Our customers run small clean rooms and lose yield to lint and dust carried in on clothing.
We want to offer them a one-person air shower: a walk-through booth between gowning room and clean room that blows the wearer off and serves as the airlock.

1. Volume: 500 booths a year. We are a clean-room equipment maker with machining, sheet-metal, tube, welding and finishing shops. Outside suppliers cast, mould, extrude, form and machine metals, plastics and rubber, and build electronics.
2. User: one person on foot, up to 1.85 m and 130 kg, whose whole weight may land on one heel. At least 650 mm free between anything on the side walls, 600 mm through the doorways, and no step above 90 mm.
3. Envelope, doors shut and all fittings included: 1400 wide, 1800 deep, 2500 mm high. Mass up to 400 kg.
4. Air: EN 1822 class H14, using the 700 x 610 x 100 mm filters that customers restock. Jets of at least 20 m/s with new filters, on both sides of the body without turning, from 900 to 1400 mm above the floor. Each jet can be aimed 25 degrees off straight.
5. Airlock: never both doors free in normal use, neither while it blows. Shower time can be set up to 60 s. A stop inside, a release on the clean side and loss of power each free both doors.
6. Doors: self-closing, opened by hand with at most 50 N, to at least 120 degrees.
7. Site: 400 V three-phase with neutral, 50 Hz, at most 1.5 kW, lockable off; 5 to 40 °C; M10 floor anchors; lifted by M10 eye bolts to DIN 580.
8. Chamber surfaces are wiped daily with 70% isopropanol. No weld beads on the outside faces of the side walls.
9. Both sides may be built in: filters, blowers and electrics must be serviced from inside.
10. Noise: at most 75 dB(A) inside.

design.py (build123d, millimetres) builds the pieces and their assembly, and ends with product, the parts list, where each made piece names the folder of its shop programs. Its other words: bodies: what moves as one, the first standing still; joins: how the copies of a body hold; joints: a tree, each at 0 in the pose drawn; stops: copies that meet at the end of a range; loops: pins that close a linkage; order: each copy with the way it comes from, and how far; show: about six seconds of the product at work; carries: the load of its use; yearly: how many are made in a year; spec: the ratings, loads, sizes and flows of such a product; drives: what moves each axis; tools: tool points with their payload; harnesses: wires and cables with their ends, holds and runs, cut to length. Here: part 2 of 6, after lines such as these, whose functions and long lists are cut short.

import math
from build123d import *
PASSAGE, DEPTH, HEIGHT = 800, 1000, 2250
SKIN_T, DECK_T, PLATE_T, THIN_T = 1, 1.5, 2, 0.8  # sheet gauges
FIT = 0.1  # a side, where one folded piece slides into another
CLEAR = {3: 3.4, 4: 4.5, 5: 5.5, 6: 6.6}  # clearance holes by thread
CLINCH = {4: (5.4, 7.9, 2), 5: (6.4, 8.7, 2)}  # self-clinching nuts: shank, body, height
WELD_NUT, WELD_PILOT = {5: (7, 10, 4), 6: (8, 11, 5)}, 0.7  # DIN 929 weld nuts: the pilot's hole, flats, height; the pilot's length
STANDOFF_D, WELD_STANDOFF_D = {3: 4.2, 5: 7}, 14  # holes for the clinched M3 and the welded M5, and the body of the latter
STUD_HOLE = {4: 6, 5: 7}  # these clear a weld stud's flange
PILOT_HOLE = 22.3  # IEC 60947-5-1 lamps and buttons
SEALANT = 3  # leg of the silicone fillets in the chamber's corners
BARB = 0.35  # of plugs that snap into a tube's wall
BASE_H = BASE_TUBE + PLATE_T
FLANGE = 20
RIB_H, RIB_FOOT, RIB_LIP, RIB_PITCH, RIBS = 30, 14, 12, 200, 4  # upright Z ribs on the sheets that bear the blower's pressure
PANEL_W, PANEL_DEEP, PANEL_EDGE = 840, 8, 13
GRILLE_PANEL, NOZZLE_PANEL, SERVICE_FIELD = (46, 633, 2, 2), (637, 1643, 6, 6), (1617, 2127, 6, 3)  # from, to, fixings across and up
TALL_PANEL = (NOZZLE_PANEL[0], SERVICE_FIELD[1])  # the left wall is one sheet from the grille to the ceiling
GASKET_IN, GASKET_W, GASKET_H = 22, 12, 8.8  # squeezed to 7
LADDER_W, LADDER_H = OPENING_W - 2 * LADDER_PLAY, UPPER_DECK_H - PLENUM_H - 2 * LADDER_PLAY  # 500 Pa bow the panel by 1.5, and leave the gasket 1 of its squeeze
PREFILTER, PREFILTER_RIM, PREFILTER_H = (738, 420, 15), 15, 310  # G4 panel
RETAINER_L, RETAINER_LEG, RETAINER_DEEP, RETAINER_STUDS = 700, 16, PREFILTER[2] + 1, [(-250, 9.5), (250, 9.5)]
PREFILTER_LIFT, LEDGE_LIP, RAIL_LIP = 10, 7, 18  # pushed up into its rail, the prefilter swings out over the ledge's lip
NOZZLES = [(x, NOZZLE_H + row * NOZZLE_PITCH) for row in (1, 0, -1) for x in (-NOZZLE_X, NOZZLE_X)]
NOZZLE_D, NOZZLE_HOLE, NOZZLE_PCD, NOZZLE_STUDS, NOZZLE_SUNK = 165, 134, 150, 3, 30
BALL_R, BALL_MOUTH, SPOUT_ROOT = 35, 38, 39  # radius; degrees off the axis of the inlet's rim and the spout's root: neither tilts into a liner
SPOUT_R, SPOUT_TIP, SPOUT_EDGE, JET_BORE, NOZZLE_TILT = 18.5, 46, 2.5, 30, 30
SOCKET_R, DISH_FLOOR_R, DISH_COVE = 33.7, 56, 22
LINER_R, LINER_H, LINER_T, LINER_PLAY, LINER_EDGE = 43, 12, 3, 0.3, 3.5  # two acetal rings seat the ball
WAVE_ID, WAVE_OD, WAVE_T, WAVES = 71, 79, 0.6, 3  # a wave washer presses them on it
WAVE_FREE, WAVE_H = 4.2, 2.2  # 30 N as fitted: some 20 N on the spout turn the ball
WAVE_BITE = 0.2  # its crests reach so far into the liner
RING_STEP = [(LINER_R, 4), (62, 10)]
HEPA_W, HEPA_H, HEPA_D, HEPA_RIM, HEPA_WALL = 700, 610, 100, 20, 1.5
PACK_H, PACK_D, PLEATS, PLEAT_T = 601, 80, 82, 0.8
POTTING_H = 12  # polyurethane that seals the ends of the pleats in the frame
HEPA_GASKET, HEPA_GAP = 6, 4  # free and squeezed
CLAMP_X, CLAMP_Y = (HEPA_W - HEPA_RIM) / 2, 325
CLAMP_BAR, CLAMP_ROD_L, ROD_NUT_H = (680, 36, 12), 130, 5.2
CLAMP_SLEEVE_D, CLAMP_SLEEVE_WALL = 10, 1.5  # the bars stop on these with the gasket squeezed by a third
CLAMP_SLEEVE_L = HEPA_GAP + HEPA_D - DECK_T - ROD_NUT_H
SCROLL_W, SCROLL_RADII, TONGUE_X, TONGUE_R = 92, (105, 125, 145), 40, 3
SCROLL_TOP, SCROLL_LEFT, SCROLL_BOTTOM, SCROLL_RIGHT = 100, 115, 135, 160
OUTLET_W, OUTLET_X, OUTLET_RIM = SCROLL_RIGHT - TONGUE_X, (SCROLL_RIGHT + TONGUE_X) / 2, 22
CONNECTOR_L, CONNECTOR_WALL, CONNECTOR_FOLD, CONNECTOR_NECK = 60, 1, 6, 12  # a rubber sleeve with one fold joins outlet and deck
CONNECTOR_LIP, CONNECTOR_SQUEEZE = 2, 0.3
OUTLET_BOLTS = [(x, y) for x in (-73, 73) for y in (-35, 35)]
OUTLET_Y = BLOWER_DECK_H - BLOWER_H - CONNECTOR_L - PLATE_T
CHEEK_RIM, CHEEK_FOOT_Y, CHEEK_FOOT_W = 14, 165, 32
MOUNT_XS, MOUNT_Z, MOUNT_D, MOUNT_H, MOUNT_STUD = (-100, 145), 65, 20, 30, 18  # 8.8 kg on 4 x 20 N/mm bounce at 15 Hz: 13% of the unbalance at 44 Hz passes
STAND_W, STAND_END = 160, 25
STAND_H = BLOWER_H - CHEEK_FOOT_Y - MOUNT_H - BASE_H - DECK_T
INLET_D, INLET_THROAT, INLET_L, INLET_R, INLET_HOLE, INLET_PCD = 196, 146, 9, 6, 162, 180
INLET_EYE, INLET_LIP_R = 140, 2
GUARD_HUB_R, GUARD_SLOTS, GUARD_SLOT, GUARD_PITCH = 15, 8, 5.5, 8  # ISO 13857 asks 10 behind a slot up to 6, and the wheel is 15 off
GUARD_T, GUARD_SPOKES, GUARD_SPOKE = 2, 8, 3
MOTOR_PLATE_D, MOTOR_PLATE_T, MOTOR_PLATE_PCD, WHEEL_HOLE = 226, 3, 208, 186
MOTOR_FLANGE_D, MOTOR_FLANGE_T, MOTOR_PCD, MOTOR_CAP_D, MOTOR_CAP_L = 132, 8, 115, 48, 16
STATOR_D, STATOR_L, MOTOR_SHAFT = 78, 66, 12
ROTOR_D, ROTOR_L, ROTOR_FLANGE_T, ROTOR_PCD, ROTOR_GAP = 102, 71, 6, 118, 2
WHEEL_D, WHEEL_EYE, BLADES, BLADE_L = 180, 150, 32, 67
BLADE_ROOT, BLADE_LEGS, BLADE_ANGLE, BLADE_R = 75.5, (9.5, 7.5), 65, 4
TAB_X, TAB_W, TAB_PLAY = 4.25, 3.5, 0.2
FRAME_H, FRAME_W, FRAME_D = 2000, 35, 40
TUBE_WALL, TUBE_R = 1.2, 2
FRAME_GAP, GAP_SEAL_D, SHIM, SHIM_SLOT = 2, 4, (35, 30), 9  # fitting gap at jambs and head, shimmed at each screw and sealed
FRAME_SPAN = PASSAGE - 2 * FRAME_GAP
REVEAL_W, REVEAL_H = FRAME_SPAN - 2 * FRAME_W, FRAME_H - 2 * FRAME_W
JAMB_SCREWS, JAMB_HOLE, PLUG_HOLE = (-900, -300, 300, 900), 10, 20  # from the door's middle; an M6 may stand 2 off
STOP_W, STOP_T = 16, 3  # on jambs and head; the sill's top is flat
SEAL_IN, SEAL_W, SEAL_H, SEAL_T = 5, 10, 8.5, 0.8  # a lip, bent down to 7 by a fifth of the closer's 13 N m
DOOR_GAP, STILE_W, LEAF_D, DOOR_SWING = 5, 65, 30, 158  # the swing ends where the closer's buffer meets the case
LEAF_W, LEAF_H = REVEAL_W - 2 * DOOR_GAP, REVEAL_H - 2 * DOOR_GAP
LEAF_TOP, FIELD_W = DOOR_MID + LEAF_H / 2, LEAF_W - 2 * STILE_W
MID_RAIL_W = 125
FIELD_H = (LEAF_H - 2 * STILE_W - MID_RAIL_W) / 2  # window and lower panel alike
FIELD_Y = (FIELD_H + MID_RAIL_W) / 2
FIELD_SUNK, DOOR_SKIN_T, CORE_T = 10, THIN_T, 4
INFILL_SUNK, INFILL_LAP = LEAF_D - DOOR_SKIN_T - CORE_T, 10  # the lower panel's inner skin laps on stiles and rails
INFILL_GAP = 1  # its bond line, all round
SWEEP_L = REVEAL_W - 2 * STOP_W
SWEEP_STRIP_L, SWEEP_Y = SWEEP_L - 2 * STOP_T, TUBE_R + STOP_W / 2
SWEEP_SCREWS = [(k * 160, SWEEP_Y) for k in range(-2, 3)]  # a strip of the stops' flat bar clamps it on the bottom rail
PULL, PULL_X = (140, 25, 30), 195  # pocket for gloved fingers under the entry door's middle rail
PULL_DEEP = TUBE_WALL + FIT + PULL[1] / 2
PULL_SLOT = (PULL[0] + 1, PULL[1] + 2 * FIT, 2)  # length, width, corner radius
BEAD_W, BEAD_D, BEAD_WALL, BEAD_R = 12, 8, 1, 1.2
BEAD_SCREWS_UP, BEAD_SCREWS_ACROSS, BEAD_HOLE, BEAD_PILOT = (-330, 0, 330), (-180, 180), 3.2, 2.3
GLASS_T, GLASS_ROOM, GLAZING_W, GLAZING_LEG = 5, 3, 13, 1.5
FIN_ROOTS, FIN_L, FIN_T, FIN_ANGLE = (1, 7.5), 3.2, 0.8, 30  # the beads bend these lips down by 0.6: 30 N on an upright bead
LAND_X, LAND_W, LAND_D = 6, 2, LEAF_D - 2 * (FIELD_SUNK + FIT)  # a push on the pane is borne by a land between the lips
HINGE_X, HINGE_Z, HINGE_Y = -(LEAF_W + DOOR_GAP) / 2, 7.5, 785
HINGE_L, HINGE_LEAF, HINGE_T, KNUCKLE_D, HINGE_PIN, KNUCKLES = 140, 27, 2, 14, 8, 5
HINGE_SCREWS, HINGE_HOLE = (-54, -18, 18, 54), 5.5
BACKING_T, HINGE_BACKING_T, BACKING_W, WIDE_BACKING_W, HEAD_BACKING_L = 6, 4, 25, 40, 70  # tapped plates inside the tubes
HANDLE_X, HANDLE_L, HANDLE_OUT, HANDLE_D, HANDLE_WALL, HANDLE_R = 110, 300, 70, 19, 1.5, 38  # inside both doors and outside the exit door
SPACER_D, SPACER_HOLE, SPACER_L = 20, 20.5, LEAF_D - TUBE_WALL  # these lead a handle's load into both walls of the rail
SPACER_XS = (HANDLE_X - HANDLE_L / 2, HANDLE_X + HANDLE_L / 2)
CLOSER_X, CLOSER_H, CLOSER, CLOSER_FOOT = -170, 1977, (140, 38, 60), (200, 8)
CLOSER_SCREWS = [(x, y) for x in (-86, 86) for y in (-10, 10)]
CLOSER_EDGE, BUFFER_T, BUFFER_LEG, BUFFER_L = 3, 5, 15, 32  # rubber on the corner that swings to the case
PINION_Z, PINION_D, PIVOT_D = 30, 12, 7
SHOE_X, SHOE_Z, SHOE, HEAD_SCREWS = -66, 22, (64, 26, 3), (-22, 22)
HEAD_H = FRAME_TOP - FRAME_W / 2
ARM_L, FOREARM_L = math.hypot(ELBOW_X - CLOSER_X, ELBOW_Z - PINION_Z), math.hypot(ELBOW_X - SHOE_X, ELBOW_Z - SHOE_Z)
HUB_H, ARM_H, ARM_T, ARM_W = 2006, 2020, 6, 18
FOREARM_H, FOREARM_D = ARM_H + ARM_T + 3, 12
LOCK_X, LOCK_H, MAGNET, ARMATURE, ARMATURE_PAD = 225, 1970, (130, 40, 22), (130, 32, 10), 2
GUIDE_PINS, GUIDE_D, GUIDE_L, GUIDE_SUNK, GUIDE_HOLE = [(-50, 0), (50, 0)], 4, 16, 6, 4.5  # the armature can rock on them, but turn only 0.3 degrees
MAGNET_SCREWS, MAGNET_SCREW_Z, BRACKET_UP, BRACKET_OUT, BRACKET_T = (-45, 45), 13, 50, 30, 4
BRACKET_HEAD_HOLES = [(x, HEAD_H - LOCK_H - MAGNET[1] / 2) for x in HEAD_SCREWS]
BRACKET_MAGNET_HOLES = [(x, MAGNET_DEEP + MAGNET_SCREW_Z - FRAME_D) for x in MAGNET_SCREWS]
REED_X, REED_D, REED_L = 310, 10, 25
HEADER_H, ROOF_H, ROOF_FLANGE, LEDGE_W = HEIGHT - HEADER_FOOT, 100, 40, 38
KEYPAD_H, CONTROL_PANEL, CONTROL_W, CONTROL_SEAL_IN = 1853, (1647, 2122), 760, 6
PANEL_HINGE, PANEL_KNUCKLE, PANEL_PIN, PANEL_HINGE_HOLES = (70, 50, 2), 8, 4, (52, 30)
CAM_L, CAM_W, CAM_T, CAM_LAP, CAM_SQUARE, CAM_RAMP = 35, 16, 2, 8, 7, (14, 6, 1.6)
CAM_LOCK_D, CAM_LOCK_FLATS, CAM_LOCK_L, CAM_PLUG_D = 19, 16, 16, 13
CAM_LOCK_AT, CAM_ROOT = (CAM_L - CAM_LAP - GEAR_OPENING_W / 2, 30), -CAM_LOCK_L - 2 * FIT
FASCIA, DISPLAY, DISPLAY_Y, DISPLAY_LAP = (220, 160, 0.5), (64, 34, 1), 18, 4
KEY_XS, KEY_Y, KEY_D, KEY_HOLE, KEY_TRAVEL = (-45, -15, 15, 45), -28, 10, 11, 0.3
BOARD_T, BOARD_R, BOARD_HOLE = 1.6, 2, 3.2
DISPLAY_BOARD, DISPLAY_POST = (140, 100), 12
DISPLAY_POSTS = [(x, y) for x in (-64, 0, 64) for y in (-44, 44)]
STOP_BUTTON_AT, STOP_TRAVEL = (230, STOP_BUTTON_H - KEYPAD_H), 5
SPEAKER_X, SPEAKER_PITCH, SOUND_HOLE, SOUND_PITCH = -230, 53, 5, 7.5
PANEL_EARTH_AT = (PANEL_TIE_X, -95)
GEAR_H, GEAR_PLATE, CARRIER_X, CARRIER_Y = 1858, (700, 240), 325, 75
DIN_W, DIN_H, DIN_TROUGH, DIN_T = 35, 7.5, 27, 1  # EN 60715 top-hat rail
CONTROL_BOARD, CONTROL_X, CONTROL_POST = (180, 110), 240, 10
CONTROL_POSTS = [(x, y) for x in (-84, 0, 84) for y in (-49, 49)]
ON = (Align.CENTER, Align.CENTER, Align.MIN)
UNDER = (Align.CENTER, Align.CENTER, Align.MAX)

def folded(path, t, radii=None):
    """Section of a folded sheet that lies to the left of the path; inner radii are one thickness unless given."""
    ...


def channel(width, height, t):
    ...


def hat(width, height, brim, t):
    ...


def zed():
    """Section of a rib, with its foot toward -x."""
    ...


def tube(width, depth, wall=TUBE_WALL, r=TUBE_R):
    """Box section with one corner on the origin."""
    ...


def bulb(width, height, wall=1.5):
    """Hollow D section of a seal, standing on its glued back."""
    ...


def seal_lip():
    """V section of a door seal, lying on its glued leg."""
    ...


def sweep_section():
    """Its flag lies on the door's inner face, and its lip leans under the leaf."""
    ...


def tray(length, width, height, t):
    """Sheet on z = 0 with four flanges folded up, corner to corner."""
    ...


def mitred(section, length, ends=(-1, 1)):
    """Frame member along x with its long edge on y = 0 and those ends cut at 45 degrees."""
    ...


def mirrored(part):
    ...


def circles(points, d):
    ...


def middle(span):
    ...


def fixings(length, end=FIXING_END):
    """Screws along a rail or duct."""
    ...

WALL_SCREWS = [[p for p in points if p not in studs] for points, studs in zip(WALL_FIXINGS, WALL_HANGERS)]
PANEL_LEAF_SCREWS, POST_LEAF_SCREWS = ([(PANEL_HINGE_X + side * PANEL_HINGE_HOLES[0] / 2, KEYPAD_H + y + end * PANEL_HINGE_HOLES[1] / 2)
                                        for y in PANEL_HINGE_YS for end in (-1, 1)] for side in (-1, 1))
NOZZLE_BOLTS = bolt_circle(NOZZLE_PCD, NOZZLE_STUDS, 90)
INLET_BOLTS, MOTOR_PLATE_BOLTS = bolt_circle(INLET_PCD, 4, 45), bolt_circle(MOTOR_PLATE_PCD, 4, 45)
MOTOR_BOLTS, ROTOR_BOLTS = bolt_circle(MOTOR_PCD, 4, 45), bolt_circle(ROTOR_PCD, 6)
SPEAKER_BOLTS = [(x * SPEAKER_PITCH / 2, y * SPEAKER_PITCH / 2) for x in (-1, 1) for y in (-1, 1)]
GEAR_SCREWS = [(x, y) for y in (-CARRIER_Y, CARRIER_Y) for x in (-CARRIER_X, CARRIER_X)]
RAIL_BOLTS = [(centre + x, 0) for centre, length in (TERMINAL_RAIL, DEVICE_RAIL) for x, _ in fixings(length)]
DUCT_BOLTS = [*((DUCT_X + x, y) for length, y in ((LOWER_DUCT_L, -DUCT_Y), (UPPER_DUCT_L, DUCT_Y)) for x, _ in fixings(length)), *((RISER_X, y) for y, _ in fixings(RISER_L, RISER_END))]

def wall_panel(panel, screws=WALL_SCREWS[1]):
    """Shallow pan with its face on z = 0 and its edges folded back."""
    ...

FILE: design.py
def nozzle_panel(span, screws):
    with BuildPart() as panel:
        add(wall_panel(span, screws))
        with BuildSketch():
            with Locations(*[(x, y - middle(span)) for x, y in NOZZLES]):
                Circle(NOZZLE_HOLE / 2)
                with Locations(*NOZZLE_BOLTS):
                    Circle(STUD_HOLE[4] / 2)
        extrude(amount=-SKIN_T, mode=Mode.SUBTRACT)
    return panel.part


def make_left_nozzle_panel():
    return nozzle_panel(TALL_PANEL, WALL_SCREWS[0])


def make_right_nozzle_panel():
    return nozzle_panel(NOZZLE_PANEL, WALL_SCREWS[1])


def make_panel_rib():
    with BuildPart() as rib:
        extrude(Plane.XZ * zed(), LADDER_H / 2, both=True)
    return rib.part


def make_panel_angle():
    """Carries the ribs' ends, and keeps the panel straight along the gasket from screw to screw."""
    with BuildPart() as angle:
        extrude(Plane.YZ * folded([(-RIB_FOOT, 0), (0, 0), (0, RIB_H)], SKIN_T), LADDER_W / 2, both=True)
    return angle.part


def make_control_panel():
    with BuildPart() as panel:
        with Locations((0, middle(CONTROL_PANEL) - KEYPAD_H)):
            add(tray(CONTROL_W, CONTROL_PANEL[1] - CONTROL_PANEL[0], PANEL_DEEP, SKIN_T), rotation=(180, 0, 0))
        with BuildSketch():
            with Locations(CAM_LOCK_AT):
                Circle(CAM_LOCK_D / 2 + FIT)
                Rectangle(2 * CAM_LOCK_D, CAM_LOCK_FLATS + 2 * FIT, mode=Mode.INTERSECT)
            with Locations(*[(x, y - KEYPAD_H) for x, y in PANEL_LEAF_SCREWS]):
                Circle(CLEAR[5] / 2)
            with Locations((0, DISPLAY_Y)):
                RectangleRounded(DISPLAY[0] + 0.4, DISPLAY[1] + 0.4, 2)
            with Locations(*[(x, KEY_Y) for x in KEY_XS]):
                Circle(KEY_HOLE / 2)
            with Locations(*DISPLAY_POSTS):
                Circle(STANDOFF_D[3] / 2)
            with Locations(STOP_BUTTON_AT):
                Circle(PILOT_HOLE / 2)
            with Locations(PANEL_EARTH_AT):
                Circle(2.5)
            with Locations((SPEAKER_X, 0)):
                with Locations(*SPEAKER_BOLTS):
                    Circle(1.5)
                for ring in range(4):
                    with PolarLocations(ring * SOUND_PITCH, max(6 * ring, 1)):
                        Circle(SOUND_HOLE / 2)
        extrude(amount=-SKIN_T, mode=Mode.SUBTRACT)
    return panel.part


def gasket_size(panel, width=PANEL_W, inset=GASKET_IN):
    return width - 2 * inset, panel[1] - panel[0] - 2 * inset


CONTROL_SEAL = gasket_size(CONTROL_PANEL, CONTROL_W, CONTROL_SEAL_IN)


def make_cross_gasket():
    return mitred(bulb(GASKET_W, GASKET_H), gasket_size(NOZZLE_PANEL)[0])


def make_nozzle_panel_gasket():
    return mitred(bulb(GASKET_W, GASKET_H), gasket_size(NOZZLE_PANEL)[1])


def make_service_gasket():
    return mitred(bulb(GASKET_W, GASKET_H), gasket_size(SERVICE_FIELD)[1])


def make_grille_gasket():
    return mitred(seal_lip(), gasket_size(GRILLE_PANEL)[1])


def make_grille_cross_gasket():
    return mitred(seal_lip(), gasket_size(GRILLE_PANEL)[0])


def make_control_upright_seal():
    return mitred(seal_lip(), CONTROL_SEAL[1])


def make_control_cross_seal():
    return mitred(seal_lip(), CONTROL_SEAL[0])


def retainer(lip):
    with BuildPart() as rail:
        extrude(Plane.YZ * folded([(RETAINER_LEG, 0), (0, 0), (0, -RETAINER_DEEP), (-lip, -RETAINER_DEEP)], SKIN_T), RETAINER_L / 2, both=True)
        with Locations(*RETAINER_STUDS):
            Hole(CLEAR[4] / 2)
    return rail.part


def make_prefilter_rail():
    return retainer(RAIL_LIP)


def make_prefilter_ledge():
    return retainer(LEDGE_LIP)


def panel_hinge_leaf(side, knuckles):
    """Leaf of a surface hinge that lies on z = 0."""
    width, length, t = PANEL_HINGE
    pitch, r = length / 3, PANEL_KNUCKLE / 2
    with BuildPart() as leaf:
        with BuildSketch():
            RectangleRounded(width, length, 4)
            with Locations((side * (r + 0.5 - width / 2), 0)):
                Rectangle(width, length, mode=Mode.SUBTRACT)
            with Locations(*[(side * r, k * pitch) for k in knuckles]):
                Rectangle(2 * r, pitch - FIT)
            with GridLocations(*PANEL_HINGE_HOLES, 2, 2):
                Circle(CLEAR[5] / 2, mode=Mode.SUBTRACT)
        extrude(amount=t)
        with Locations(*[(0, k * pitch, r) for k in knuckles]):
            Cylinder(r, pitch - FIT, rotation=(90, 0, 0))
    return leaf.part


def make_panel_hinge_post_leaf():
    with BuildPart() as leaf:
        add(panel_hinge_leaf(1, (-1, 1)))
        with Locations((0, 0, PANEL_KNUCKLE / 2)):
            Cylinder(PANEL_PIN / 2, PANEL_HINGE[1], rotation=(90, 0, 0))
    return leaf.part


def make_panel_hinge_door_leaf():
    with BuildPart() as leaf:
        add(panel_hinge_leaf(-1, (0,)))
        with Locations((0, 0, PANEL_KNUCKLE / 2)):
            Cylinder((PANEL_PIN + FIT) / 2, PANEL_HINGE[1], rotation=(90, 0, 0), mode=Mode.SUBTRACT)
    return leaf.part


def make_cam_lock_barrel():
    with BuildPart() as barrel:
        Cylinder(CAM_LOCK_D / 2, CAM_LOCK_L, align=UNDER)
        Box(CAM_LOCK_D, CAM_LOCK_FLATS, CAM_LOCK_L, align=UNDER, mode=Mode.INTERSECT)
        Cylinder(CAM_LOCK_D / 2 + 2, 2.5, align=ON)
        chamfer(barrel.edges().group_by(Axis.Z)[-1], 1)
        Hole((CAM_PLUG_D + FIT) / 2)
    return barrel.part


def make_cam_lock_plug():
    with BuildPart() as plug:
        with Locations((0, 0, 2.5)):
            Cylinder(CAM_PLUG_D / 2, 2.5 - CAM_ROOT, align=UNDER)
            Box(2.3, 7.8, 12, align=UNDER, mode=Mode.SUBTRACT)  # keyway
        with Locations((0, 0, CAM_ROOT - CAM_T)):
            Box(CAM_SQUARE, CAM_SQUARE, CAM_T, align=ON)
            Cylinder(2, 7.5, align=ON, mode=Mode.SUBTRACT)
    return plug.part


def make_lock_cam():
    """Cranked forward, it bears behind the post; the ramps on its edges draw the door on its seal."""
    tip, crank = -PANEL_DEEP - SKIN_T - FIT / 2, CAM_W - CAM_T
    length, run, rise = CAM_RAMP
    with BuildPart() as cam:
        extrude(Plane.XZ * folded([(0, CAM_ROOT), (-crank, CAM_ROOT), (-crank, tip), (-CAM_L, tip)], CAM_T, [0.5, 0.5]), CAM_W / 2, both=True)
        with Locations((0, 0, CAM_ROOT)):
            Cylinder(CAM_W / 2, CAM_T, align=UNDER)
            Box(CAM_SQUARE + FIT, CAM_SQUARE + FIT, CAM_T, align=UNDER, mode=Mode.SUBTRACT)
        with BuildSketch(Plane.YZ.offset(-CAM_L)):
            Polygon((CAM_W / 2 - run, tip), (CAM_W / 2, tip - rise), (CAM_W / 2, tip), align=None)
            mirror(about=Plane.YZ)
        extrude(amount=length, mode=Mode.SUBTRACT)
    return cam.part


# Nozzles


def dish_section(inner=SOCKET_R, outer=NOZZLE_D / 2):
    back = [(inner, LINER_H), (DISH_FLOOR_R, LINER_H), (NOZZLE_HOLE / 2 - 1, NOZZLE_SUNK), (outer, NOZZLE_SUNK)]
    return folded(back, THIN_T, [DISH_COVE, LINER_EDGE])


def make_nozzle_dish():
    with BuildPart() as dish:
        revolve(Plane.XZ * dish_section(), Axis.Z)
    return dish.part


def ring_section(inner=SOCKET_R, outer=NOZZLE_D / 2):
    seat, floor = NOZZLE_SUNK - SKIN_T, -LINER_H - WAVE_H
    front = [(inner, floor), (LINER_R, floor), *RING_STEP, (NOZZLE_HOLE / 2 + 1, seat), (outer, seat)]
    return folded(front[::-1], THIN_T, [LINER_EDGE] * 4)


def make_nozzle_ring():
    with BuildPart() as ring:
        revolve(Plane.XZ * ring_section(), Axis.Z)
        with Locations(*NOZZLE_BOLTS):
            Hole(CLEAR[4] / 2)
    return ring.part


def ball_outline(inset):
    """Section of the ball with its spout, so far inside the outer face."""
    root = Vector(0, BALL_R).rotate(Axis.Z, -SPOUT_ROOT)
    slope = (root.X - SPOUT_R) / (SPOUT_TIP - root.Y)
    foot, tip = SPOUT_R + slope * SPOUT_TIP - inset * math.hypot(1, slope), SPOUT_TIP - inset
    with BuildSketch() as outline:
        Polygon((-foot, 0), (foot, 0), (foot - slope * tip, tip), (slope * tip - foot, tip), align=None)
        fillet(outline.vertices().group_by(Axis.Y)[-1], SPOUT_EDGE - inset)
        Circle(BALL_R - inset)
    return outline.sketch


def make_nozzle_ball():
    mouth = Vector(0, -2 * BALL_R).rotate(Axis.Z, BALL_MOUTH)
    with BuildPart() as ball:
        with BuildSketch(Plane.XZ):
            add(ball_outline(0))
            add(ball_outline(THIN_T), mode=Mode.SUBTRACT)
            Polygon((0, 0), mouth, (mouth.X, SPOUT_TIP + 1), (JET_BORE / 2, SPOUT_TIP + 1), (JET_BORE / 2, 0), align=None, mode=Mode.INTERSECT)
        revolve(axis=Axis.Z)
    return ball.part


def make_nozzle_liner():
    with BuildPart() as liner:
        with Locations((0, 0, LINER_H)):
            Cylinder(LINER_R - LINER_PLAY, LINER_T, align=UNDER)
        fillet(liner.edges().group_by(Axis.Z)[-1], 1)
        Sphere(BALL_R, mode=Mode.SUBTRACT)
    return liner.part


def wave_rim(d):
    rise = (WAVE_H + WAVE_BITE - WAVE_T) / 2
    turns = [math.radians(a) for a in range(0, 360, 10)]
    return Edge.make_spline([(d / 2 * math.cos(a), d / 2 * math.sin(a), rise * (1 + math.cos(WAVES * a))) for a in turns], periodic=True)


def make_wave_washer():
    with BuildPart() as washer:
        extrude(Face.make_surface_from_curves(wave_rim(WAVE_ID), wave_rim(WAVE_OD)), WAVE_T, dir=(0, 0, 1))
    return washer.part


# Filters


def filter_section():
    with BuildSketch() as section:
        Rectangle(HEPA_RIM, HEPA_D, align=(Align.MIN, Align.MAX))
        with Locations((HEPA_WALL, -HEPA_WALL)):
            Rectangle(HEPA_RIM, HEPA_D - 2 * HEPA_WALL, align=(Align.MIN, Align.MAX), mode=Mode.SUBTRACT)
    return section.sketch


def make_filter_long_bar():
    return mitred(filter_section(), HEPA_W)


def make_filter_short_bar():
    return mitred(filter_section(), HEPA_H)


def make_filter_pack():
    width = HEPA_W - 2 * HEPA_WALL
    step = (width - PLEAT_T) / (2 * PLEATS)
    folds = [(k * step - width / 2, (k % 2 - 0.5) * PACK_D) for k in range(2 * PLEATS + 1)]
    rise = PLEAT_T * PACK_D / step / 2
    front = [(x + PLEAT_T / 2, z + rise * (z < 0)) for x, z in folds]
    back = [(x + PLEAT_T / 2, z - rise * (z > 0)) for x, z in folds]
    with BuildPart() as pack:
        with BuildSketch(Plane.XZ):
            Polygon(*back, *front[::-1], align=None)
            with Locations(((PLEAT_T - width) / 2, 0), ((width - PLEAT_T) / 2, 0)):  # end leaves, bonded to the frame
                Rectangle(PLEAT_T, PACK_D)
        extrude(amount=PACK_H / 2, both=True)
    return pack.part


def make_filter_potting():
    with BuildPart() as potting:
        with Locations((0, HEPA_WALL - HEPA_H / 2)):
            Box(HEPA_W - 2 * HEPA_WALL, POTTING_H, HEPA_D - 2 * HEPA_WALL, align=(Align.CENTER, Align.MIN, Align.CENTER))
        add(make_filter_pack(), mode=Mode.SUBTRACT)
    return potting.part


def flat_frame(width, height, rim, t):
    with BuildPart() as frame:
        with BuildSketch():
            RectangleRounded(width, height, 2)
            Rectangle(width - 2 * rim, height - 2 * rim, mode=Mode.SUBTRACT)
        extrude(amount=t)
    return frame.part


def make_filter_gasket():
    return flat_frame(HEPA_W - 2, HEPA_H - 2, HEPA_RIM - 2, HEPA_GASKET)


def make_clamp_bar():
    length, width, height = CLAMP_BAR
    with BuildPart() as bar:
        extrude(Plane.XZ * channel(width, height, DECK_T), length / 2, both=True)
        with Locations((0, -CLAMP_Y), (0, CLAMP_Y)):
            Hole(CLEAR[6] / 2)
    return bar.part


def make_clamp_sleeve():
    with BuildPart() as sleeve:
        Cylinder(CLAMP_SLEEVE_D / 2, CLAMP_SLEEVE_L, align=ON)
        Hole(CLAMP_SLEEVE_D / 2 - CLAMP_SLEEVE_WALL)
    return sleeve.part


def make_prefilter_frame():
    with BuildPart() as frame:
        Box(*PREFILTER, align=ON)
        chamfer(frame.edges().filter_by(Axis.Z, reverse=True), 0.8)
        Box(PREFILTER[0] - 2 * PREFILTER_RIM, PREFILTER[1] - 2 * PREFILTER_RIM, PREFILTER[2], align=ON, mode=Mode.SUBTRACT)
        add(make_prefilter_mat(), mode=Mode.SUBTRACT)
    return frame.part


def make_prefilter_mat():
    with BuildPart() as mat:
        with Locations((0, 0, 1)):
            Box(*(size - 2 for size in PREFILTER), align=ON)
    return mat.part


# Blowers


def make_scroll_wrap():
    inside = [(SCROLL_RIGHT, OUTLET_Y), (SCROLL_RIGHT, -SCROLL_BOTTOM), (-SCROLL_LEFT, -SCROLL_BOTTOM),
              (-SCROLL_LEFT, SCROLL_TOP), (TONGUE_X, SCROLL_TOP), (TONGUE_X, OUTLET_Y)]
    with BuildPart() as wrap:
        extrude(folded(inside, SKIN_T, [*SCROLL_RADII[::-1], TONGUE_R]), SCROLL_W / 2, both=True)
    return wrap.part


def cheek(side, hole):
    """Side plate of the scroll, with its inner face on z = 0 and its foot folded outward."""
    left, right, neck = -SCROLL_LEFT - CHEEK_RIM, SCROLL_RIGHT + CHEEK_RIM, TONGUE_X - CHEEK_RIM
    top, knee = SCROLL_TOP + CHEEK_RIM, FLANGE - CHEEK_FOOT_Y
    foot = [(-CHEEK_FOOT_Y, side * CHEEK_FOOT_W), (-CHEEK_FOOT_Y, 0), (knee, 0)]
    with BuildPart() as plate:
        with BuildSketch() as outline:
            Polygon((left, knee), (right, knee), (right, OUTLET_Y), (neck, OUTLET_Y), (neck, top), (left, top), align=None)
            fillet(outline.vertices().sort_by_distance((left, top, 0))[0], SCROLL_RADII[0] + CHEEK_RIM)
            Circle(hole / 2, mode=Mode.SUBTRACT)
        extrude(amount=side * DECK_T)
        extrude(Plane.YZ.offset(left) * folded(foot[::side], DECK_T), right - left, dir=(1, 0, 0))
        holes = circles([(x, side * (MOUNT_Z - SCROLL_W / 2)) for x in MOUNT_XS], CLEAR[6])
        extrude(Plane.XZ.offset(CHEEK_FOOT_Y) * holes, -DECK_T, mode=Mode.SUBTRACT)
    return plate.part


def make_inlet_cheek():
    with BuildPart() as plate:
        add(cheek(1, INLET_HOLE))
        with Locations(*INLET_BOLTS):
            Hole(CLINCH[4][0] / 2)
    return plate.part


def make_motor_cheek():
    return cheek(-1, WHEEL_HOLE)


def duct_flange(t, hole, lining=0):
    with BuildPart() as flange:
        add(flat_frame(OUTLET_W + 2 * OUTLET_RIM, SCROLL_W + 2 * OUTLET_RIM, OUTLET_RIM - lining, t))
        with Locations(*OUTLET_BOLTS):
            Hole(hole / 2)
    return flange.part


def make_outlet_flange():
    return duct_flange(PLATE_T, WELD_NUT[5][0])


def make_connector_flange():
    return duct_flange(PLATE_T, CLEAR[5], CONNECTOR_WALL)


def make_connector_sleeve():
    levels = ((0, 0), (CONNECTOR_NECK, 0), (CONNECTOR_L / 2, CONNECTOR_FOLD), (CONNECTOR_L - CONNECTOR_NECK, 0), (CONNECTOR_L, 0))
    with BuildPart() as sleeve:
        for wall, mode in ((CONNECTOR_WALL, Mode.ADD), (0, Mode.SUBTRACT)):
            for z, fold in levels:
                with BuildSketch(Plane.XY.offset(z)):
                    Rectangle(OUTLET_W + 2 * (fold + wall), SCROLL_W + 2 * (fold + wall))
            loft(ruled=True, mode=mode)
        with Locations((0, 0, -CONNECTOR_SQUEEZE), (0, 0, CONNECTOR_L + CONNECTOR_SQUEEZE - CONNECTOR_LIP)):
            add(duct_flange(CONNECTOR_LIP, CLEAR[5]))
    return sleeve.part


def make_inlet_ring():
    r = INLET_THROAT / 2 + THIN_T
    with BuildPart() as ring:
        revolve(Plane.XZ * folded([(INLET_EYE / 2, -INLET_L), (r, -INLET_L), (r, 0), (INLET_D / 2, 0)], THIN_T, [INLET_LIP_R, INLET_R]), Axis.Z)
        with Locations(*INLET_BOLTS):
            Hole(CLEAR[4] / 2)
    return ring.part


def make_inlet_guard():
    """Keeps fingers and the beam's lead out of the wheel while the grille is off."""
    with BuildPart() as guard:
        with BuildSketch():
            Circle(INLET_D / 2)
            for k in reversed(range(GUARD_SLOTS)):
                Circle(GUARD_HUB_R + k * GUARD_PITCH + GUARD_SLOT, mode=Mode.SUBTRACT)
                Circle(GUARD_HUB_R + k * GUARD_PITCH)
            with PolarLocations(INLET_PCD / 4, GUARD_SPOKES):
                Rectangle(INLET_PCD / 2, GUARD_SPOKE)
        extrude(amount=GUARD_T)
        with Locations(*INLET_BOLTS):
            Hole(CLEAR[4] / 2)
    return guard.part


def make_motor_plate():
    with BuildPart() as plate:
        Cylinder(MOTOR_PLATE_D / 2, MOTOR_PLATE_T, align=ON)
        Hole(MOTOR_CAP_D / 2 + 0.25)
        with Locations(*MOTOR_BOLTS):
            Hole(CLEAR[6] / 2)
        with Locations(*MOTOR_PLATE_BOLTS):
            Hole(STUD_HOLE[5] / 2)
    return plate.part


def wheel_plate(bore):
    with BuildPart() as plate:
        with BuildSketch():
            Circle(WHEEL_D / 2)
            Circle(bore / 2, mode=Mode.SUBTRACT)
            with PolarLocations(BLADE_ROOT, BLADES):
                with Locations((TAB_X, THIN_T / 2)):
                    Rectangle(TAB_W + TAB_PLAY, THIN_T + TAB_PLAY, mode=Mode.SUBTRACT)
        extrude(amount=SKIN_T)
    return plate.part


def make_wheel_disc():
    with BuildPart() as disc:
        add(wheel_plate(ROTOR_D + 2 * FIT))
        with Locations(*ROTOR_BOLTS):
            Hole(CLEAR[4] / 2)
    return disc.part


def make_wheel_ring():
    return wheel_plate(WHEEL_EYE)


def make_wheel_vane():
    knee = Vector(BLADE_LEGS[0], 0)
    tip = knee + Vector(BLADE_LEGS[1], 0).rotate(Axis.Z, BLADE_ANGLE)  # curved forward
    with BuildPart() as vane:
        extrude(folded([(0, 0), knee, tip], THIN_T, [BLADE_R]), BLADE_L, dir=(0, 0, 1))
        with Locations((TAB_X, THIN_T / 2, BLADE_L / 2)):
            Box(TAB_W, THIN_T, BLADE_L + 2 * SKIN_T)
    return vane.part


def make_blower_stand():
    span = MOUNT_XS[1] - MOUNT_XS[0]
    with BuildPart() as stand:
        extrude(Plane.XZ * hat(span + 2 * STAND_END, STAND_H, FLANGE, PLATE_T), STAND_W / 2, both=True)
        with GridLocations(span, 2 * MOUNT_Z, 2, 2):
            Hole(CLEAR[6] / 2)
    return stand.part


def make_motor_stator():
    with BuildPart() as stator:
        Cylinder(MOTOR_FLANGE_D / 2, MOTOR_FLANGE_T, align=ON)
        with Locations(*MOTOR_BOLTS):
            Hole(3)
        Cylinder(MOTOR_CAP_D / 2, MOTOR_CAP_L, align=UNDER)  # terminal cap
        with Locations((0, 0, MOTOR_FLANGE_T)):
            Cylinder(STATOR_D / 2, STATOR_L, align=ON)
            fillet(stator.edges().group_by(Axis.Z)[-1], 8)
            Cylinder(MOTOR_SHAFT / 2, STATOR_L, align=ON, mode=Mode.SUBTRACT)
    return stator.part


def make_motor_rotor():
    with BuildPart() as rotor:
        Cylinder(ROTOR_D / 2, ROTOR_L, align=ON)
        fillet(rotor.edges().group_by(Axis.Z)[-1], 12)
        Cylinder(MOTOR_FLANGE_D / 2, ROTOR_FLANGE_T, align=ON)
        Cylinder(STATOR_D / 2 + 0.5, STATOR_L - ROTOR_GAP + 0.1, align=ON, mode=Mode.SUBTRACT)
        Cylinder(MOTOR_SHAFT / 2 - 0.03, STATOR_L, align=ON)
        with Locations(*ROTOR_BOLTS):
            Hole(2)
    return rotor.part


def make_rubber_mount():
    # The rubber and its two bonded steel plates are one piece
    with BuildPart() as mount:
        Cylinder(MOUNT_D / 2, MOUNT_H, align=ON)
        Cylinder(3, MOUNT_STUD, align=UNDER)
        with Locations((0, 0, MOUNT_H)):
            Hole(3, 6)
    return mount.part


# Door frames


def make_lock_jamb():
    screws = [(x, -FRAME_D / 2) for x in JAMB_SCREWS]
    with BuildPart() as jamb:
        add(mitred(tube(FRAME_W, FRAME_D), FRAME_H))
        extrude(Plane.XZ * circles(screws, JAMB_HOLE), -TUBE_WALL, mode=Mode.SUBTRACT)
        extrude(Plane.XZ.offset(-FRAME_W) * circles(screws, PLUG_HOLE), TUBE_WALL, mode=Mode.SUBTRACT)
    return jamb.part


def hinge_holes():
    return circles([(end * HINGE_Y + x, -LEAF_D / 2) for end in (-1, 1) for x in HINGE_SCREWS], HINGE_HOLE)


def make_hinge_jamb():
    with BuildPart() as jamb:
        add(make_lock_jamb())
        extrude(Plane.XZ.offset(-FRAME_W) * hinge_holes(), TUBE_WALL, mode=Mode.SUBTRACT)
    return jamb.part


def make_sill():
    return mitred(tube(FRAME_W, FRAME_D), FRAME_SPAN)


def make_exit_head():
    with BuildPart() as head:
        add(make_sill())
        extrude(circles([(SHOE_X + x, FRAME_W / 2) for x in HEAD_SCREWS], CLEAR[5]), -TUBE_WALL, mode=Mode.SUBTRACT)
        extrude(Plane.XY.offset(-FRAME_D) * circles([(LOCK_X + x, FRAME_W / 2) for x in HEAD_SCREWS], CLEAR[5]), TUBE_WALL, mode=Mode.SUBTRACT)
        extrude(Plane.XZ * circles([(REED_X, -LEAF_D / 2)], REED_D), -FRAME_W, mode=Mode.SUBTRACT)
    return head.part


def make_entry_head():
    return mirrored(make_exit_head())


def door_stop(length, ends=(-1, 1)):
    with BuildSketch() as section:
        Rectangle(STOP_W, STOP_T, align=Align.MIN)
    return mitred(section.sketch, length, ends)


def make_upright_stop():
    return door_stop(REVEAL_H, ends=(1,))


def make_cross_stop():
    return door_stop(REVEAL_W)


def make_upright_seal():
    return mitred(seal_lip(), REVEAL_H - SEAL_IN, ends=(1,))


def make_left_upright_seal():
    return mirrored(make_upright_seal())


def make_cross_seal():
    return mitred(seal_lip(), REVEAL_W - 2 * SEAL_IN)


def sealant_fillet(length):
    with BuildPart() as seam:
        with BuildSketch(Plane.YZ):
            Polygon((0, 0), (SEALANT, 0), (0, SEALANT), align=None)
        extrude(amount=length / 2, both=True)
    return seam.part


def make_floor_sealant():
    return sealant_fillet(DEPTH - 2 * (FRAME_D + SEALANT))


def make_roof_sealant():
    return sealant_fillet(DEPTH - 2 * (FRAME_D + LEDGE_W))


def make_gap_sealant():
    """Fills the fitting gap beside both jambs and over the head."""
    with BuildPart() as seam:
        with BuildSketch():
            Rectangle(PASSAGE, FRAME_H + FRAME_GAP, align=(Align.CENTER, Align.MIN))
            Rectangle(FRAME_SPAN, FRAME_H, align=(Align.CENTER, Align.MIN), mode=Mode.SUBTRACT)
        extrude(amount=-GAP_SEAL_D)
    return seam.part


def make_frame_sealant():
    """In the fitting gap, along the sill, and up both walls to the header's ledge."""
    height = HEIGHT - ROOF_H - SKIN_T - BASE_H
    with BuildPart() as seam:
        Box(PASSAGE, height, SEALANT, align=(Align.CENTER, Align.MIN, Align.MIN))
        for z, inset in ((0, SEALANT), (SEALANT, 0)):
            with BuildSketch(Plane((0, inset, z))):
                Rectangle(PASSAGE - 2 * inset, HEIGHT, align=(Align.CENTER, Align.MIN))
        loft(ruled=True, mode=Mode.SUBTRACT)
        add(make_gap_sealant())
    return seam.part


def make_jamb_shim():
    with BuildPart() as shim:
        with BuildSketch():
            RectangleRounded(*SHIM, 2)
            with Locations((SHIM[0] / 2, 0)):
                SlotCenterToCenter(SHIM[0], SHIM_SLOT, mode=Mode.SUBTRACT)
        extrude(amount=FRAME_GAP)
    return shim.part


def backing(length, width, taps, thread, t=BACKING_T):
    with BuildPart() as plate:
        Box(length, width, t, align=UNDER)
        with Locations(*taps):
            Hole(thread / 2)
    return plate.part


def make_hinge_backing():
    return backing(HINGE_L, BACKING_W, [(x, 0) for x in HINGE_SCREWS], 4, HINGE_BACKING_T)


def make_head_backing():
    return backing(HEAD_BACKING_L, BACKING_W, [(x, 0) for x in HEAD_SCREWS], 5)


def make_closer_backing():
    return backing(CLOSER_FOOT[0], WIDE_BACKING_W, CLOSER_SCREWS, 5)


def make_armature_backing():
    return backing(HEAD_BACKING_L, WIDE_BACKING_W, [(0, 0)], 6)


# Door leaves


def bead_pilots(xs):
    return circles([(x, FIELD_SUNK - LEAF_D - BEAD_D / 2) for x in xs], BEAD_PILOT)


def make_entry_lock_stile():
    with BuildPart() as stile:
        add(mitred(tube(STILE_W, LEAF_D), LEAF_H))
        extrude(Plane.XZ.offset(-STILE_W) * bead_pilots([FIELD_Y + y for y in BEAD_SCREWS_UP]), TUBE_WALL, mode=Mode.SUBTRACT)
    return stile.part


def make_exit_lock_stile():
    return mirrored(make_entry_lock_stile())


def make_exit_hinge_stile():
    with BuildPart() as stile:
        add(make_entry_lock_stile())
        extrude(Plane.XZ * hinge_holes(), -TUBE_WALL, mode=Mode.SUBTRACT)
    return stile.part


def make_entry_hinge_stile():
    return mirrored(make_exit_hinge_stile())


def leaf_rail():
    return mitred(tube(STILE_W, LEAF_D), LEAF_W)


def make_bottom_rail():
    with BuildPart() as rail:
        add(leaf_rail())
        extrude(Plane.XY.offset(-LEAF_D) * circles(SWEEP_SCREWS, BEAD_PILOT), TUBE_WALL, mode=Mode.SUBTRACT)
    return rail.part


def make_door_sweep():
    with BuildPart() as seal:
        extrude(Plane.YZ * sweep_section(), SWEEP_L / 2, both=True)
        with Locations(*SWEEP_SCREWS):
            Hole(BEAD_HOLE / 2)
    return seal.part


def make_sweep_strip():
    with BuildPart() as strip:
        with Locations((0, SWEEP_Y)):
            Box(SWEEP_STRIP_L, STOP_W, STOP_T, align=UNDER)
        with Locations(*SWEEP_SCREWS):
            Hole(BEAD_HOLE / 2)
    return strip.part

def make_exit_top_rail():
    with BuildPart() as rail:
        add(leaf_rail())
        extrude(circles([(CLOSER_X + x, LEAF_TOP - CLOSER_H + y) for x, y in CLOSER_SCREWS], CLEAR[5]), -TUBE_WALL, mode=Mode.SUBTRACT)
        for points, d in (([(0, 0)], CLEAR[6]), (GUIDE_PINS, GUIDE_HOLE)):
            extrude(Plane.XY.offset(-LEAF_D) * circles([(LOCK_X + x, LEAF_TOP - LOCK_H + y) for x, y in points], d), TUBE_WALL, mode=Mode.SUBTRACT)
        extrude(Plane.XZ * circles([(REED_X, -LEAF_D / 2)], REED_D), -TUBE_WALL, mode=Mode.SUBTRACT)
        extrude(Plane.XZ.offset(-STILE_W) * bead_pilots(BEAD_SCREWS_ACROSS), TUBE_WALL, mode=Mode.SUBTRACT)
    return rail.part


def make_entry_top_rail():
    return mirrored(make_exit_top_rail())


def mid_rail(hand):
    with BuildPart() as rail:
        extrude(Plane.YZ * tube(MID_RAIL_W, LEAF_D), FIELD_W / 2, both=True)
        extrude(Plane.XZ.offset(-MID_RAIL_W) * bead_pilots(BEAD_SCREWS_ACROSS), TUBE_WALL, mode=Mode.SUBTRACT)
        extrude(Plane.XY.offset(-LEAF_D) * circles([(hand * x, MID_RAIL_W / 2) for x in SPACER_XS], SPACER_HOLE), TUBE_WALL, mode=Mode.SUBTRACT)
    return rail.part


def make_exit_mid_rail():
    return mid_rail(-1)


def make_entry_mid_rail():
    with BuildPart() as rail:
        add(mid_rail(1))
        with BuildSketch(Plane.XZ):
            with Locations((PULL_X, -PULL_DEEP)):
                RectangleRounded(*PULL_SLOT)
        extrude(amount=-TUBE_R, mode=Mode.SUBTRACT)
    return rail.part


def make_finger_pull():
    return tray(*PULL, THIN_T)


def bead(length, screws=()):
    with BuildPart() as bar:
        add(mitred(tube(BEAD_W, BEAD_D, BEAD_WALL, BEAD_R), length))
        if screws:
            extrude(Plane.XZ * circles([(x, -BEAD_D / 2) for x in screws], BEAD_HOLE), -BEAD_W, mode=Mode.SUBTRACT)
    return bar.part


def make_outer_upright_bead():
    return bead(FIELD_H)


def make_outer_cross_bead():
    return bead(FIELD_W)


def make_inner_upright_bead():
    return bead(FIELD_H, BEAD_SCREWS_UP)


def make_inner_cross_bead():
    return bead(FIELD_W, BEAD_SCREWS_ACROSS)


def glazing_section():
    """U round the pane's edge, with two leaning lips and a land on each leg."""
    half = GLASS_T / 2 + GLAZING_LEG
    with BuildSketch() as section:
        with Locations(*[(x, half) for x in FIN_ROOTS]):
            Rectangle(FIN_L, FIN_T, rotation=FIN_ANGLE, align=(Align.MIN, Align.MAX))
        mirror(about=Plane.XZ)
        Rectangle(GLAZING_W, 2 * half, align=(Align.MIN, Align.CENTER))
        with Locations((LAND_X, 0)):
            Rectangle(LAND_W, LAND_D)
        with Locations((GLASS_ROOM, 0)):
            Rectangle(GLAZING_W, GLASS_T, align=(Align.MIN, Align.CENTER), mode=Mode.SUBTRACT)
    return section.sketch


def make_upright_glazing_seal():
    return mitred(glazing_section(), FIELD_H)


def make_cross_glazing_seal():
    return mitred(glazing_section(), FIELD_W)


def make_pane():
    with BuildPart() as pane:
        Box(FIELD_W - 2 * GLASS_ROOM, FIELD_H - 2 * GLASS_ROOM, GLASS_T)
    return pane.part


def make_outer_skin():
    return tray(FIELD_W - 2 * INFILL_GAP, FIELD_H - 2 * INFILL_GAP, DOOR_SKIN_T + CORE_T, DOOR_SKIN_T)


def make_inner_skin():
    with BuildPart() as skin:
        with BuildSketch():
            RectangleRounded(FIELD_W + 2 * INFILL_LAP, FIELD_H + 2 * INFILL_LAP, 3)
        extrude(amount=DOOR_SKIN_T)
    return skin.part


def make_door_core():
    with BuildPart() as core:
        Box(FIELD_W - 8, FIELD_H - 8, CORE_T, align=ON)
    return core.part


def make_infill_adhesive():
    with BuildPart() as seam:
        with BuildSketch():
            Rectangle(FIELD_W, FIELD_H)
            Rectangle(FIELD_W - 2 * INFILL_GAP, FIELD_H - 2 * INFILL_GAP, mode=Mode.SUBTRACT)
        extrude(amount=LEAF_D - INFILL_SUNK)
    return seam.part


def make_handle_spacer():
    with BuildPart() as spacer:
        Cylinder(SPACER_D / 2, SPACER_L, align=ON)
    return spacer.part


def make_handle():
    half = HANDLE_L / 2
    with BuildPart() as handle:
        with BuildLine(Plane.XZ):
            FilletPolyline((-half, 0), (-half, HANDLE_OUT), (half, HANDLE_OUT), (half, 0), radius=HANDLE_R)
        with BuildSketch():
            with Locations((-half, 0)):
                Circle(HANDLE_D / 2)
                Circle(HANDLE_D / 2 - HANDLE_WALL, mode=Mode.SUBTRACT)
        sweep()
    return handle.part


# Door fittings


def hinge_leaf(side, knuckles):
    """Leaf of a butt hinge: it lies in the gap between jamb and stile, and only its knuckles stand out."""
    pitch, back = HINGE_L / KNUCKLES, Plane((side * DOOR_GAP / 2, 0, 0), (0, 0, 1), (-side, 0, 0))
    with BuildPart() as leaf:
        with BuildSketch(back) as plate:
            Rectangle(HINGE_LEAF, HINGE_L, align=(Align.MAX, Align.CENTER))
            fillet(plate.vertices().group_by(Axis.X)[0], 4)
            with Locations(*[(0, k * pitch) for k in knuckles]):
                Rectangle(HINGE_Z, pitch - 0.1, align=(Align.MIN, Align.CENTER))
        extrude(amount=HINGE_T)
        with Locations(back.offset(HINGE_T)):
            with Locations(*[(-LEAF_D / 2, y) for y in HINGE_SCREWS]):
                CounterSinkHole(CLEAR[4] / 2, 4.5, counter_sink_angle=90)
        with Locations(*[(0, k * pitch, HINGE_Z) for k in knuckles]):
            Cylinder(KNUCKLE_D / 2, pitch - 0.1, rotation=(90, 0, 0))
            Cylinder(HINGE_PIN / 2, pitch, rotation=(90, 0, 0), mode=Mode.SUBTRACT)
    return leaf.part


def make_hinge_frame_leaf():
    return hinge_leaf(-1, (-2, 0, 2))


def make_hinge_door_leaf():
    return hinge_leaf(1, (-1, 1))


def make_hinge_pin():
    with BuildPart() as pin:
        Cylinder(KNUCKLE_D / 2 - 0.5, 2.5, align=ON)
        fillet(pin.edges().group_by(Axis.Z)[-1], 1.5)
        Cylinder(HINGE_PIN / 2 - 0.04, HINGE_L, align=UNDER)
        Cylinder(HINGE_PIN / 2, 12, align=UNDER)  # knurled
    return pin.part


def make_closer_body():
    length, height, depth = CLOSER
    with BuildPart() as body:
        Box(length, height, depth, align=ON)
        fillet(body.edges().group_by(Axis.Z)[-1], CLOSER_EDGE)
        with BuildSketch():
            RectangleRounded(CLOSER_FOOT[0], height, 3)
        extrude(amount=CLOSER_FOOT[1])
        with Locations(*CLOSER_SCREWS):
            Hole(CLEAR[5] / 2)
        with Locations((0, 0, PINION_Z)):
            Cylinder(17, height + 8, rotation=(90, 0, 0))
            Cylinder(PINION_D / 2, height + 8, rotation=(90, 0, 0), mode=Mode.SUBTRACT)
        with BuildSketch(Plane.YZ.offset(length / 2)):  # screws for the closing and the latching speed
            with Locations((-8, PINION_Z), (8, PINION_Z)):
                Circle(4)
                Rectangle(1, 8, mode=Mode.SUBTRACT)
        extrude(amount=1.5)
    return body.part


def make_door_buffer():
    end, front = -CLOSER[0] / 2, CLOSER[2]
    with BuildPart() as buffer:
        extrude(Plane.XZ * folded([(end, front - BUFFER_LEG), (end, front), (end + BUFFER_LEG, front)], BUFFER_T, [CLOSER_EDGE]), BUFFER_L / 2, both=True)
    return buffer.part


def make_closer_pinion():
    boss = CLOSER[1] / 2 + 4.1
    with BuildPart() as pinion:
        with Locations((0, 0, -boss)):
            Cylinder(15, 17, align=UNDER)  # cap over the idle end
            fillet(pinion.edges().group_by(Axis.Z)[0], 4)
            Cylinder(PINION_D / 2 - 0.04, 2 * boss, align=ON)
        with Locations((0, 0, boss)):
            Cylinder(9, HUB_H - CLOSER_H - boss, align=ON)
            Box(9, 9, HUB_H - CLOSER_H - boss + ARM_T, align=ON)
        with BuildSketch(Plane.XY.offset(HUB_H - CLOSER_H + ARM_T)):  # head of the arm's screw
            RegularPolygon(8, 6)
        extrude(amount=5)
    return pinion.part


def make_closer_arm():
    rise, eye = ARM_H - HUB_H, FOREARM_H - HUB_H
    with BuildPart() as arm:
        extrude(Plane.XZ * folded([(0, 0), (20, 0), (42, rise), (ARM_L, rise)], ARM_T), ARM_W / 2, both=True)
        Cylinder(13, ARM_T, align=ON)
        Box(9, 9, ARM_T, align=ON, mode=Mode.SUBTRACT)
        with Locations((ARM_L, 0, rise)):
            Cylinder(ARM_W / 2 + 1, eye - rise - 0.1, align=ON)
            Cylinder(PIVOT_D / 2 - 0.04, 30, align=ON)
        with BuildSketch(Plane.XY.offset(eye + FOREARM_D + 0.1)):  # elbow nut
            with Locations((ARM_L, 0)):
                RegularPolygon(7, 6)
        extrude(amount=6)
    return arm.part


def make_closer_forearm():
    with BuildPart() as forearm:
        for start, end, d in ((0, FOREARM_L / 2, 7), (0.4 * FOREARM_L, FOREARM_L, FOREARM_D - 1)):  # threaded rod in its sleeve
            with BuildSketch(Plane.YZ.offset(start)):
                with Locations((0, FOREARM_D / 2)):
                    Circle(d / 2)
            extrude(amount=end - start)
        with Locations((0, 0), (FOREARM_L, 0)):
            Cylinder(8, FOREARM_D, align=ON)
            Hole(PIVOT_D / 2)
    return forearm.part


def make_closer_shoe():
    seat = FOREARM_H - HEAD_H - 0.1
    with BuildPart() as shoe:
        with BuildSketch():
            RectangleRounded(SHOE[0], SHOE[1], 3)
        extrude(amount=SHOE[2])
        with Locations(*[(x, 0) for x in HEAD_SCREWS]):
            Hole(CLEAR[5] / 2)
        with BuildSketch(Plane.XZ.offset(-seat)):
            Rectangle(22, SHOE_Z, align=(Align.CENTER, Align.MIN))
            with Locations((0, SHOE_Z)):
                Circle(11)
        extrude(amount=10)
        extrude(Plane.XZ.offset(-seat) * circles([(0, SHOE_Z)], PIVOT_D - 0.08), -FOREARM_D - 0.2)
        extrude(Plane.XZ.offset(-seat - FOREARM_D - 0.2) * circles([(0, SHOE_Z)], 11), -1.5)
    return shoe.part


def make_lock_bracket():
    with BuildPart() as bracket:
        with BuildSketch(Plane.YZ):
            Rectangle(BRACKET_OUT, BRACKET_T, align=Align.MIN)
            Rectangle(BRACKET_T, BRACKET_UP, align=Align.MIN)
        extrude(amount=MAGNET[0] / 2, both=True)
        extrude(Plane.XZ * circles(BRACKET_HEAD_HOLES, CLEAR[5]), -BRACKET_T, mode=Mode.SUBTRACT)
        with Locations(*BRACKET_MAGNET_HOLES):
            Hole(CLEAR[4] / 2)
    return bracket.part


def make_lock_magnet():
    with BuildPart() as magnet:
        Box(*MAGNET, align=UNDER)
        with GridLocations(0, 13, 1, 2):  # potting between the three pole faces
            Box(MAGNET[0] - 16, 5, 0.5, align=UNDER, mode=Mode.SUBTRACT)
        extrude(Plane.XZ.offset(-MAGNET[1] / 2) * circles([(x, -MAGNET_SCREW_Z) for x in MAGNET_SCREWS], 4), 8, mode=Mode.SUBTRACT)
    return magnet.part


def make_armature():
    with BuildPart() as plate:
        Box(*ARMATURE, align=UNDER)
        fillet(plate.edges().filter_by(Axis.Z), 3)
        CounterSinkHole(CLEAR[6] / 2, 6.7, counter_sink_angle=90)
        extrude(Plane.XY.offset(-ARMATURE[2]) * circles(GUIDE_PINS, GUIDE_D), GUIDE_SUNK, mode=Mode.SUBTRACT)
    return plate.part


def make_guide_pin():
    """Slotted spring pin, as its hole closes it from 4.4."""
    with BuildPart() as pin:
        Cylinder(GUIDE_D / 2, GUIDE_L, align=ON)
        Hole(GUIDE_D / 2 - 0.8)
        Box(GUIDE_D, 0.4, GUIDE_L, align=(Align.MIN, Align.CENTER, Align.MIN), mode=Mode.SUBTRACT)
    return pin.part


def make_reed_plug():
    with BuildPart() as plug:
        Cylinder(REED_D / 2 + 1.5, 1, align=ON)
        Cylinder(REED_D / 2, REED_L, align=UNDER)
        with Locations((0, 0, -TUBE_WALL)):
            Cone(REED_D / 2, REED_D / 2 + BARB, 4, align=UNDER)
    return plug.part


# Electrics


def make_mounting_plate():
    with BuildPart() as plate:
        with BuildSketch():
            RectangleRounded(*GEAR_PLATE, 5)
        extrude(amount=DECK_T)
        with Locations(*GEAR_SCREWS):
            Hole(CLEAR[5] / 2)
        with Locations(*RAIL_BOLTS, *DUCT_BOLTS):
            Hole(CLINCH[4][0] / 2)
        with Locations(*[(CONTROL_X + x, y) for x, y in CONTROL_POSTS]):
            Hole(STANDOFF_D[3] / 2)
    return plate.part


def bare_board(size, posts):
    with BuildPart() as board:
        with BuildSketch():
            RectangleRounded(*size, BOARD_R)
        extrude(amount=BOARD_T)
        with Locations(*posts):
            Hole(BOARD_HOLE / 2)
    return board.part


def make_control_board():
    return bare_board(CONTROL_BOARD, CONTROL_POSTS)


def make_display_board():
    return bare_board(DISPLAY_BOARD, DISPLAY_POSTS)


def make_fascia():
    with BuildPart() as fascia:
        with BuildSketch():
            RectangleRounded(FASCIA[0], FASCIA[1], 8)
            with Locations((0, DISPLAY_Y)):
                RectangleRounded(DISPLAY[0] - 2 * DISPLAY_LAP, DISPLAY[1] - 2 * DISPLAY_LAP, 2, mode=Mode.SUBTRACT)
            with Locations(*[(x, KEY_Y) for x in KEY_XS]):
                Circle(KEY_HOLE / 2, mode=Mode.SUBTRACT)
        extrude(amount=FASCIA[2])
    return fascia.part


def make_display_window():
    with BuildPart() as window:
        with BuildSketch():
            RectangleRounded(DISPLAY[0], DISPLAY[1], 2)
        extrude(amount=DISPLAY[2])
    return window.part


def make_key_switch():
    with BuildPart() as switch:
        Box(12, 12, 4, align=ON)
        with Locations((0, 0, 4)):
            Hole(3.55, 2.5)
    return switch.part


def make_key_cap():
    with BuildPart() as cap:
        with Locations((0, 0, 1.5 + KEY_TRAVEL)):
            Cylinder(3.5, 5, align=ON)
        with Locations((0, 0, 6)):
            Cylinder(KEY_D / 2, DISPLAY_POST - 3.5, align=ON)
        fillet(cap.edges().group_by(Axis.Z)[-1], 1)
    return cap.part


def make_din_rail(length):
    half, trough = DIN_W / 2, DIN_TROUGH / 2
    underside = [(-half, DIN_H - DIN_T), (-trough, DIN_H - DIN_T), (-trough, 0), (trough, 0), (trough, DIN_H - DIN_T), (half, DIN_H - DIN_T)]
    with BuildPart() as rail:
        extrude(Plane.YZ * folded(underside, DIN_T, [0.8] * 4), length / 2, both=True)
        with Locations(*fixings(length)):
            Hole(CLEAR[4] / 2)
    return rail.part
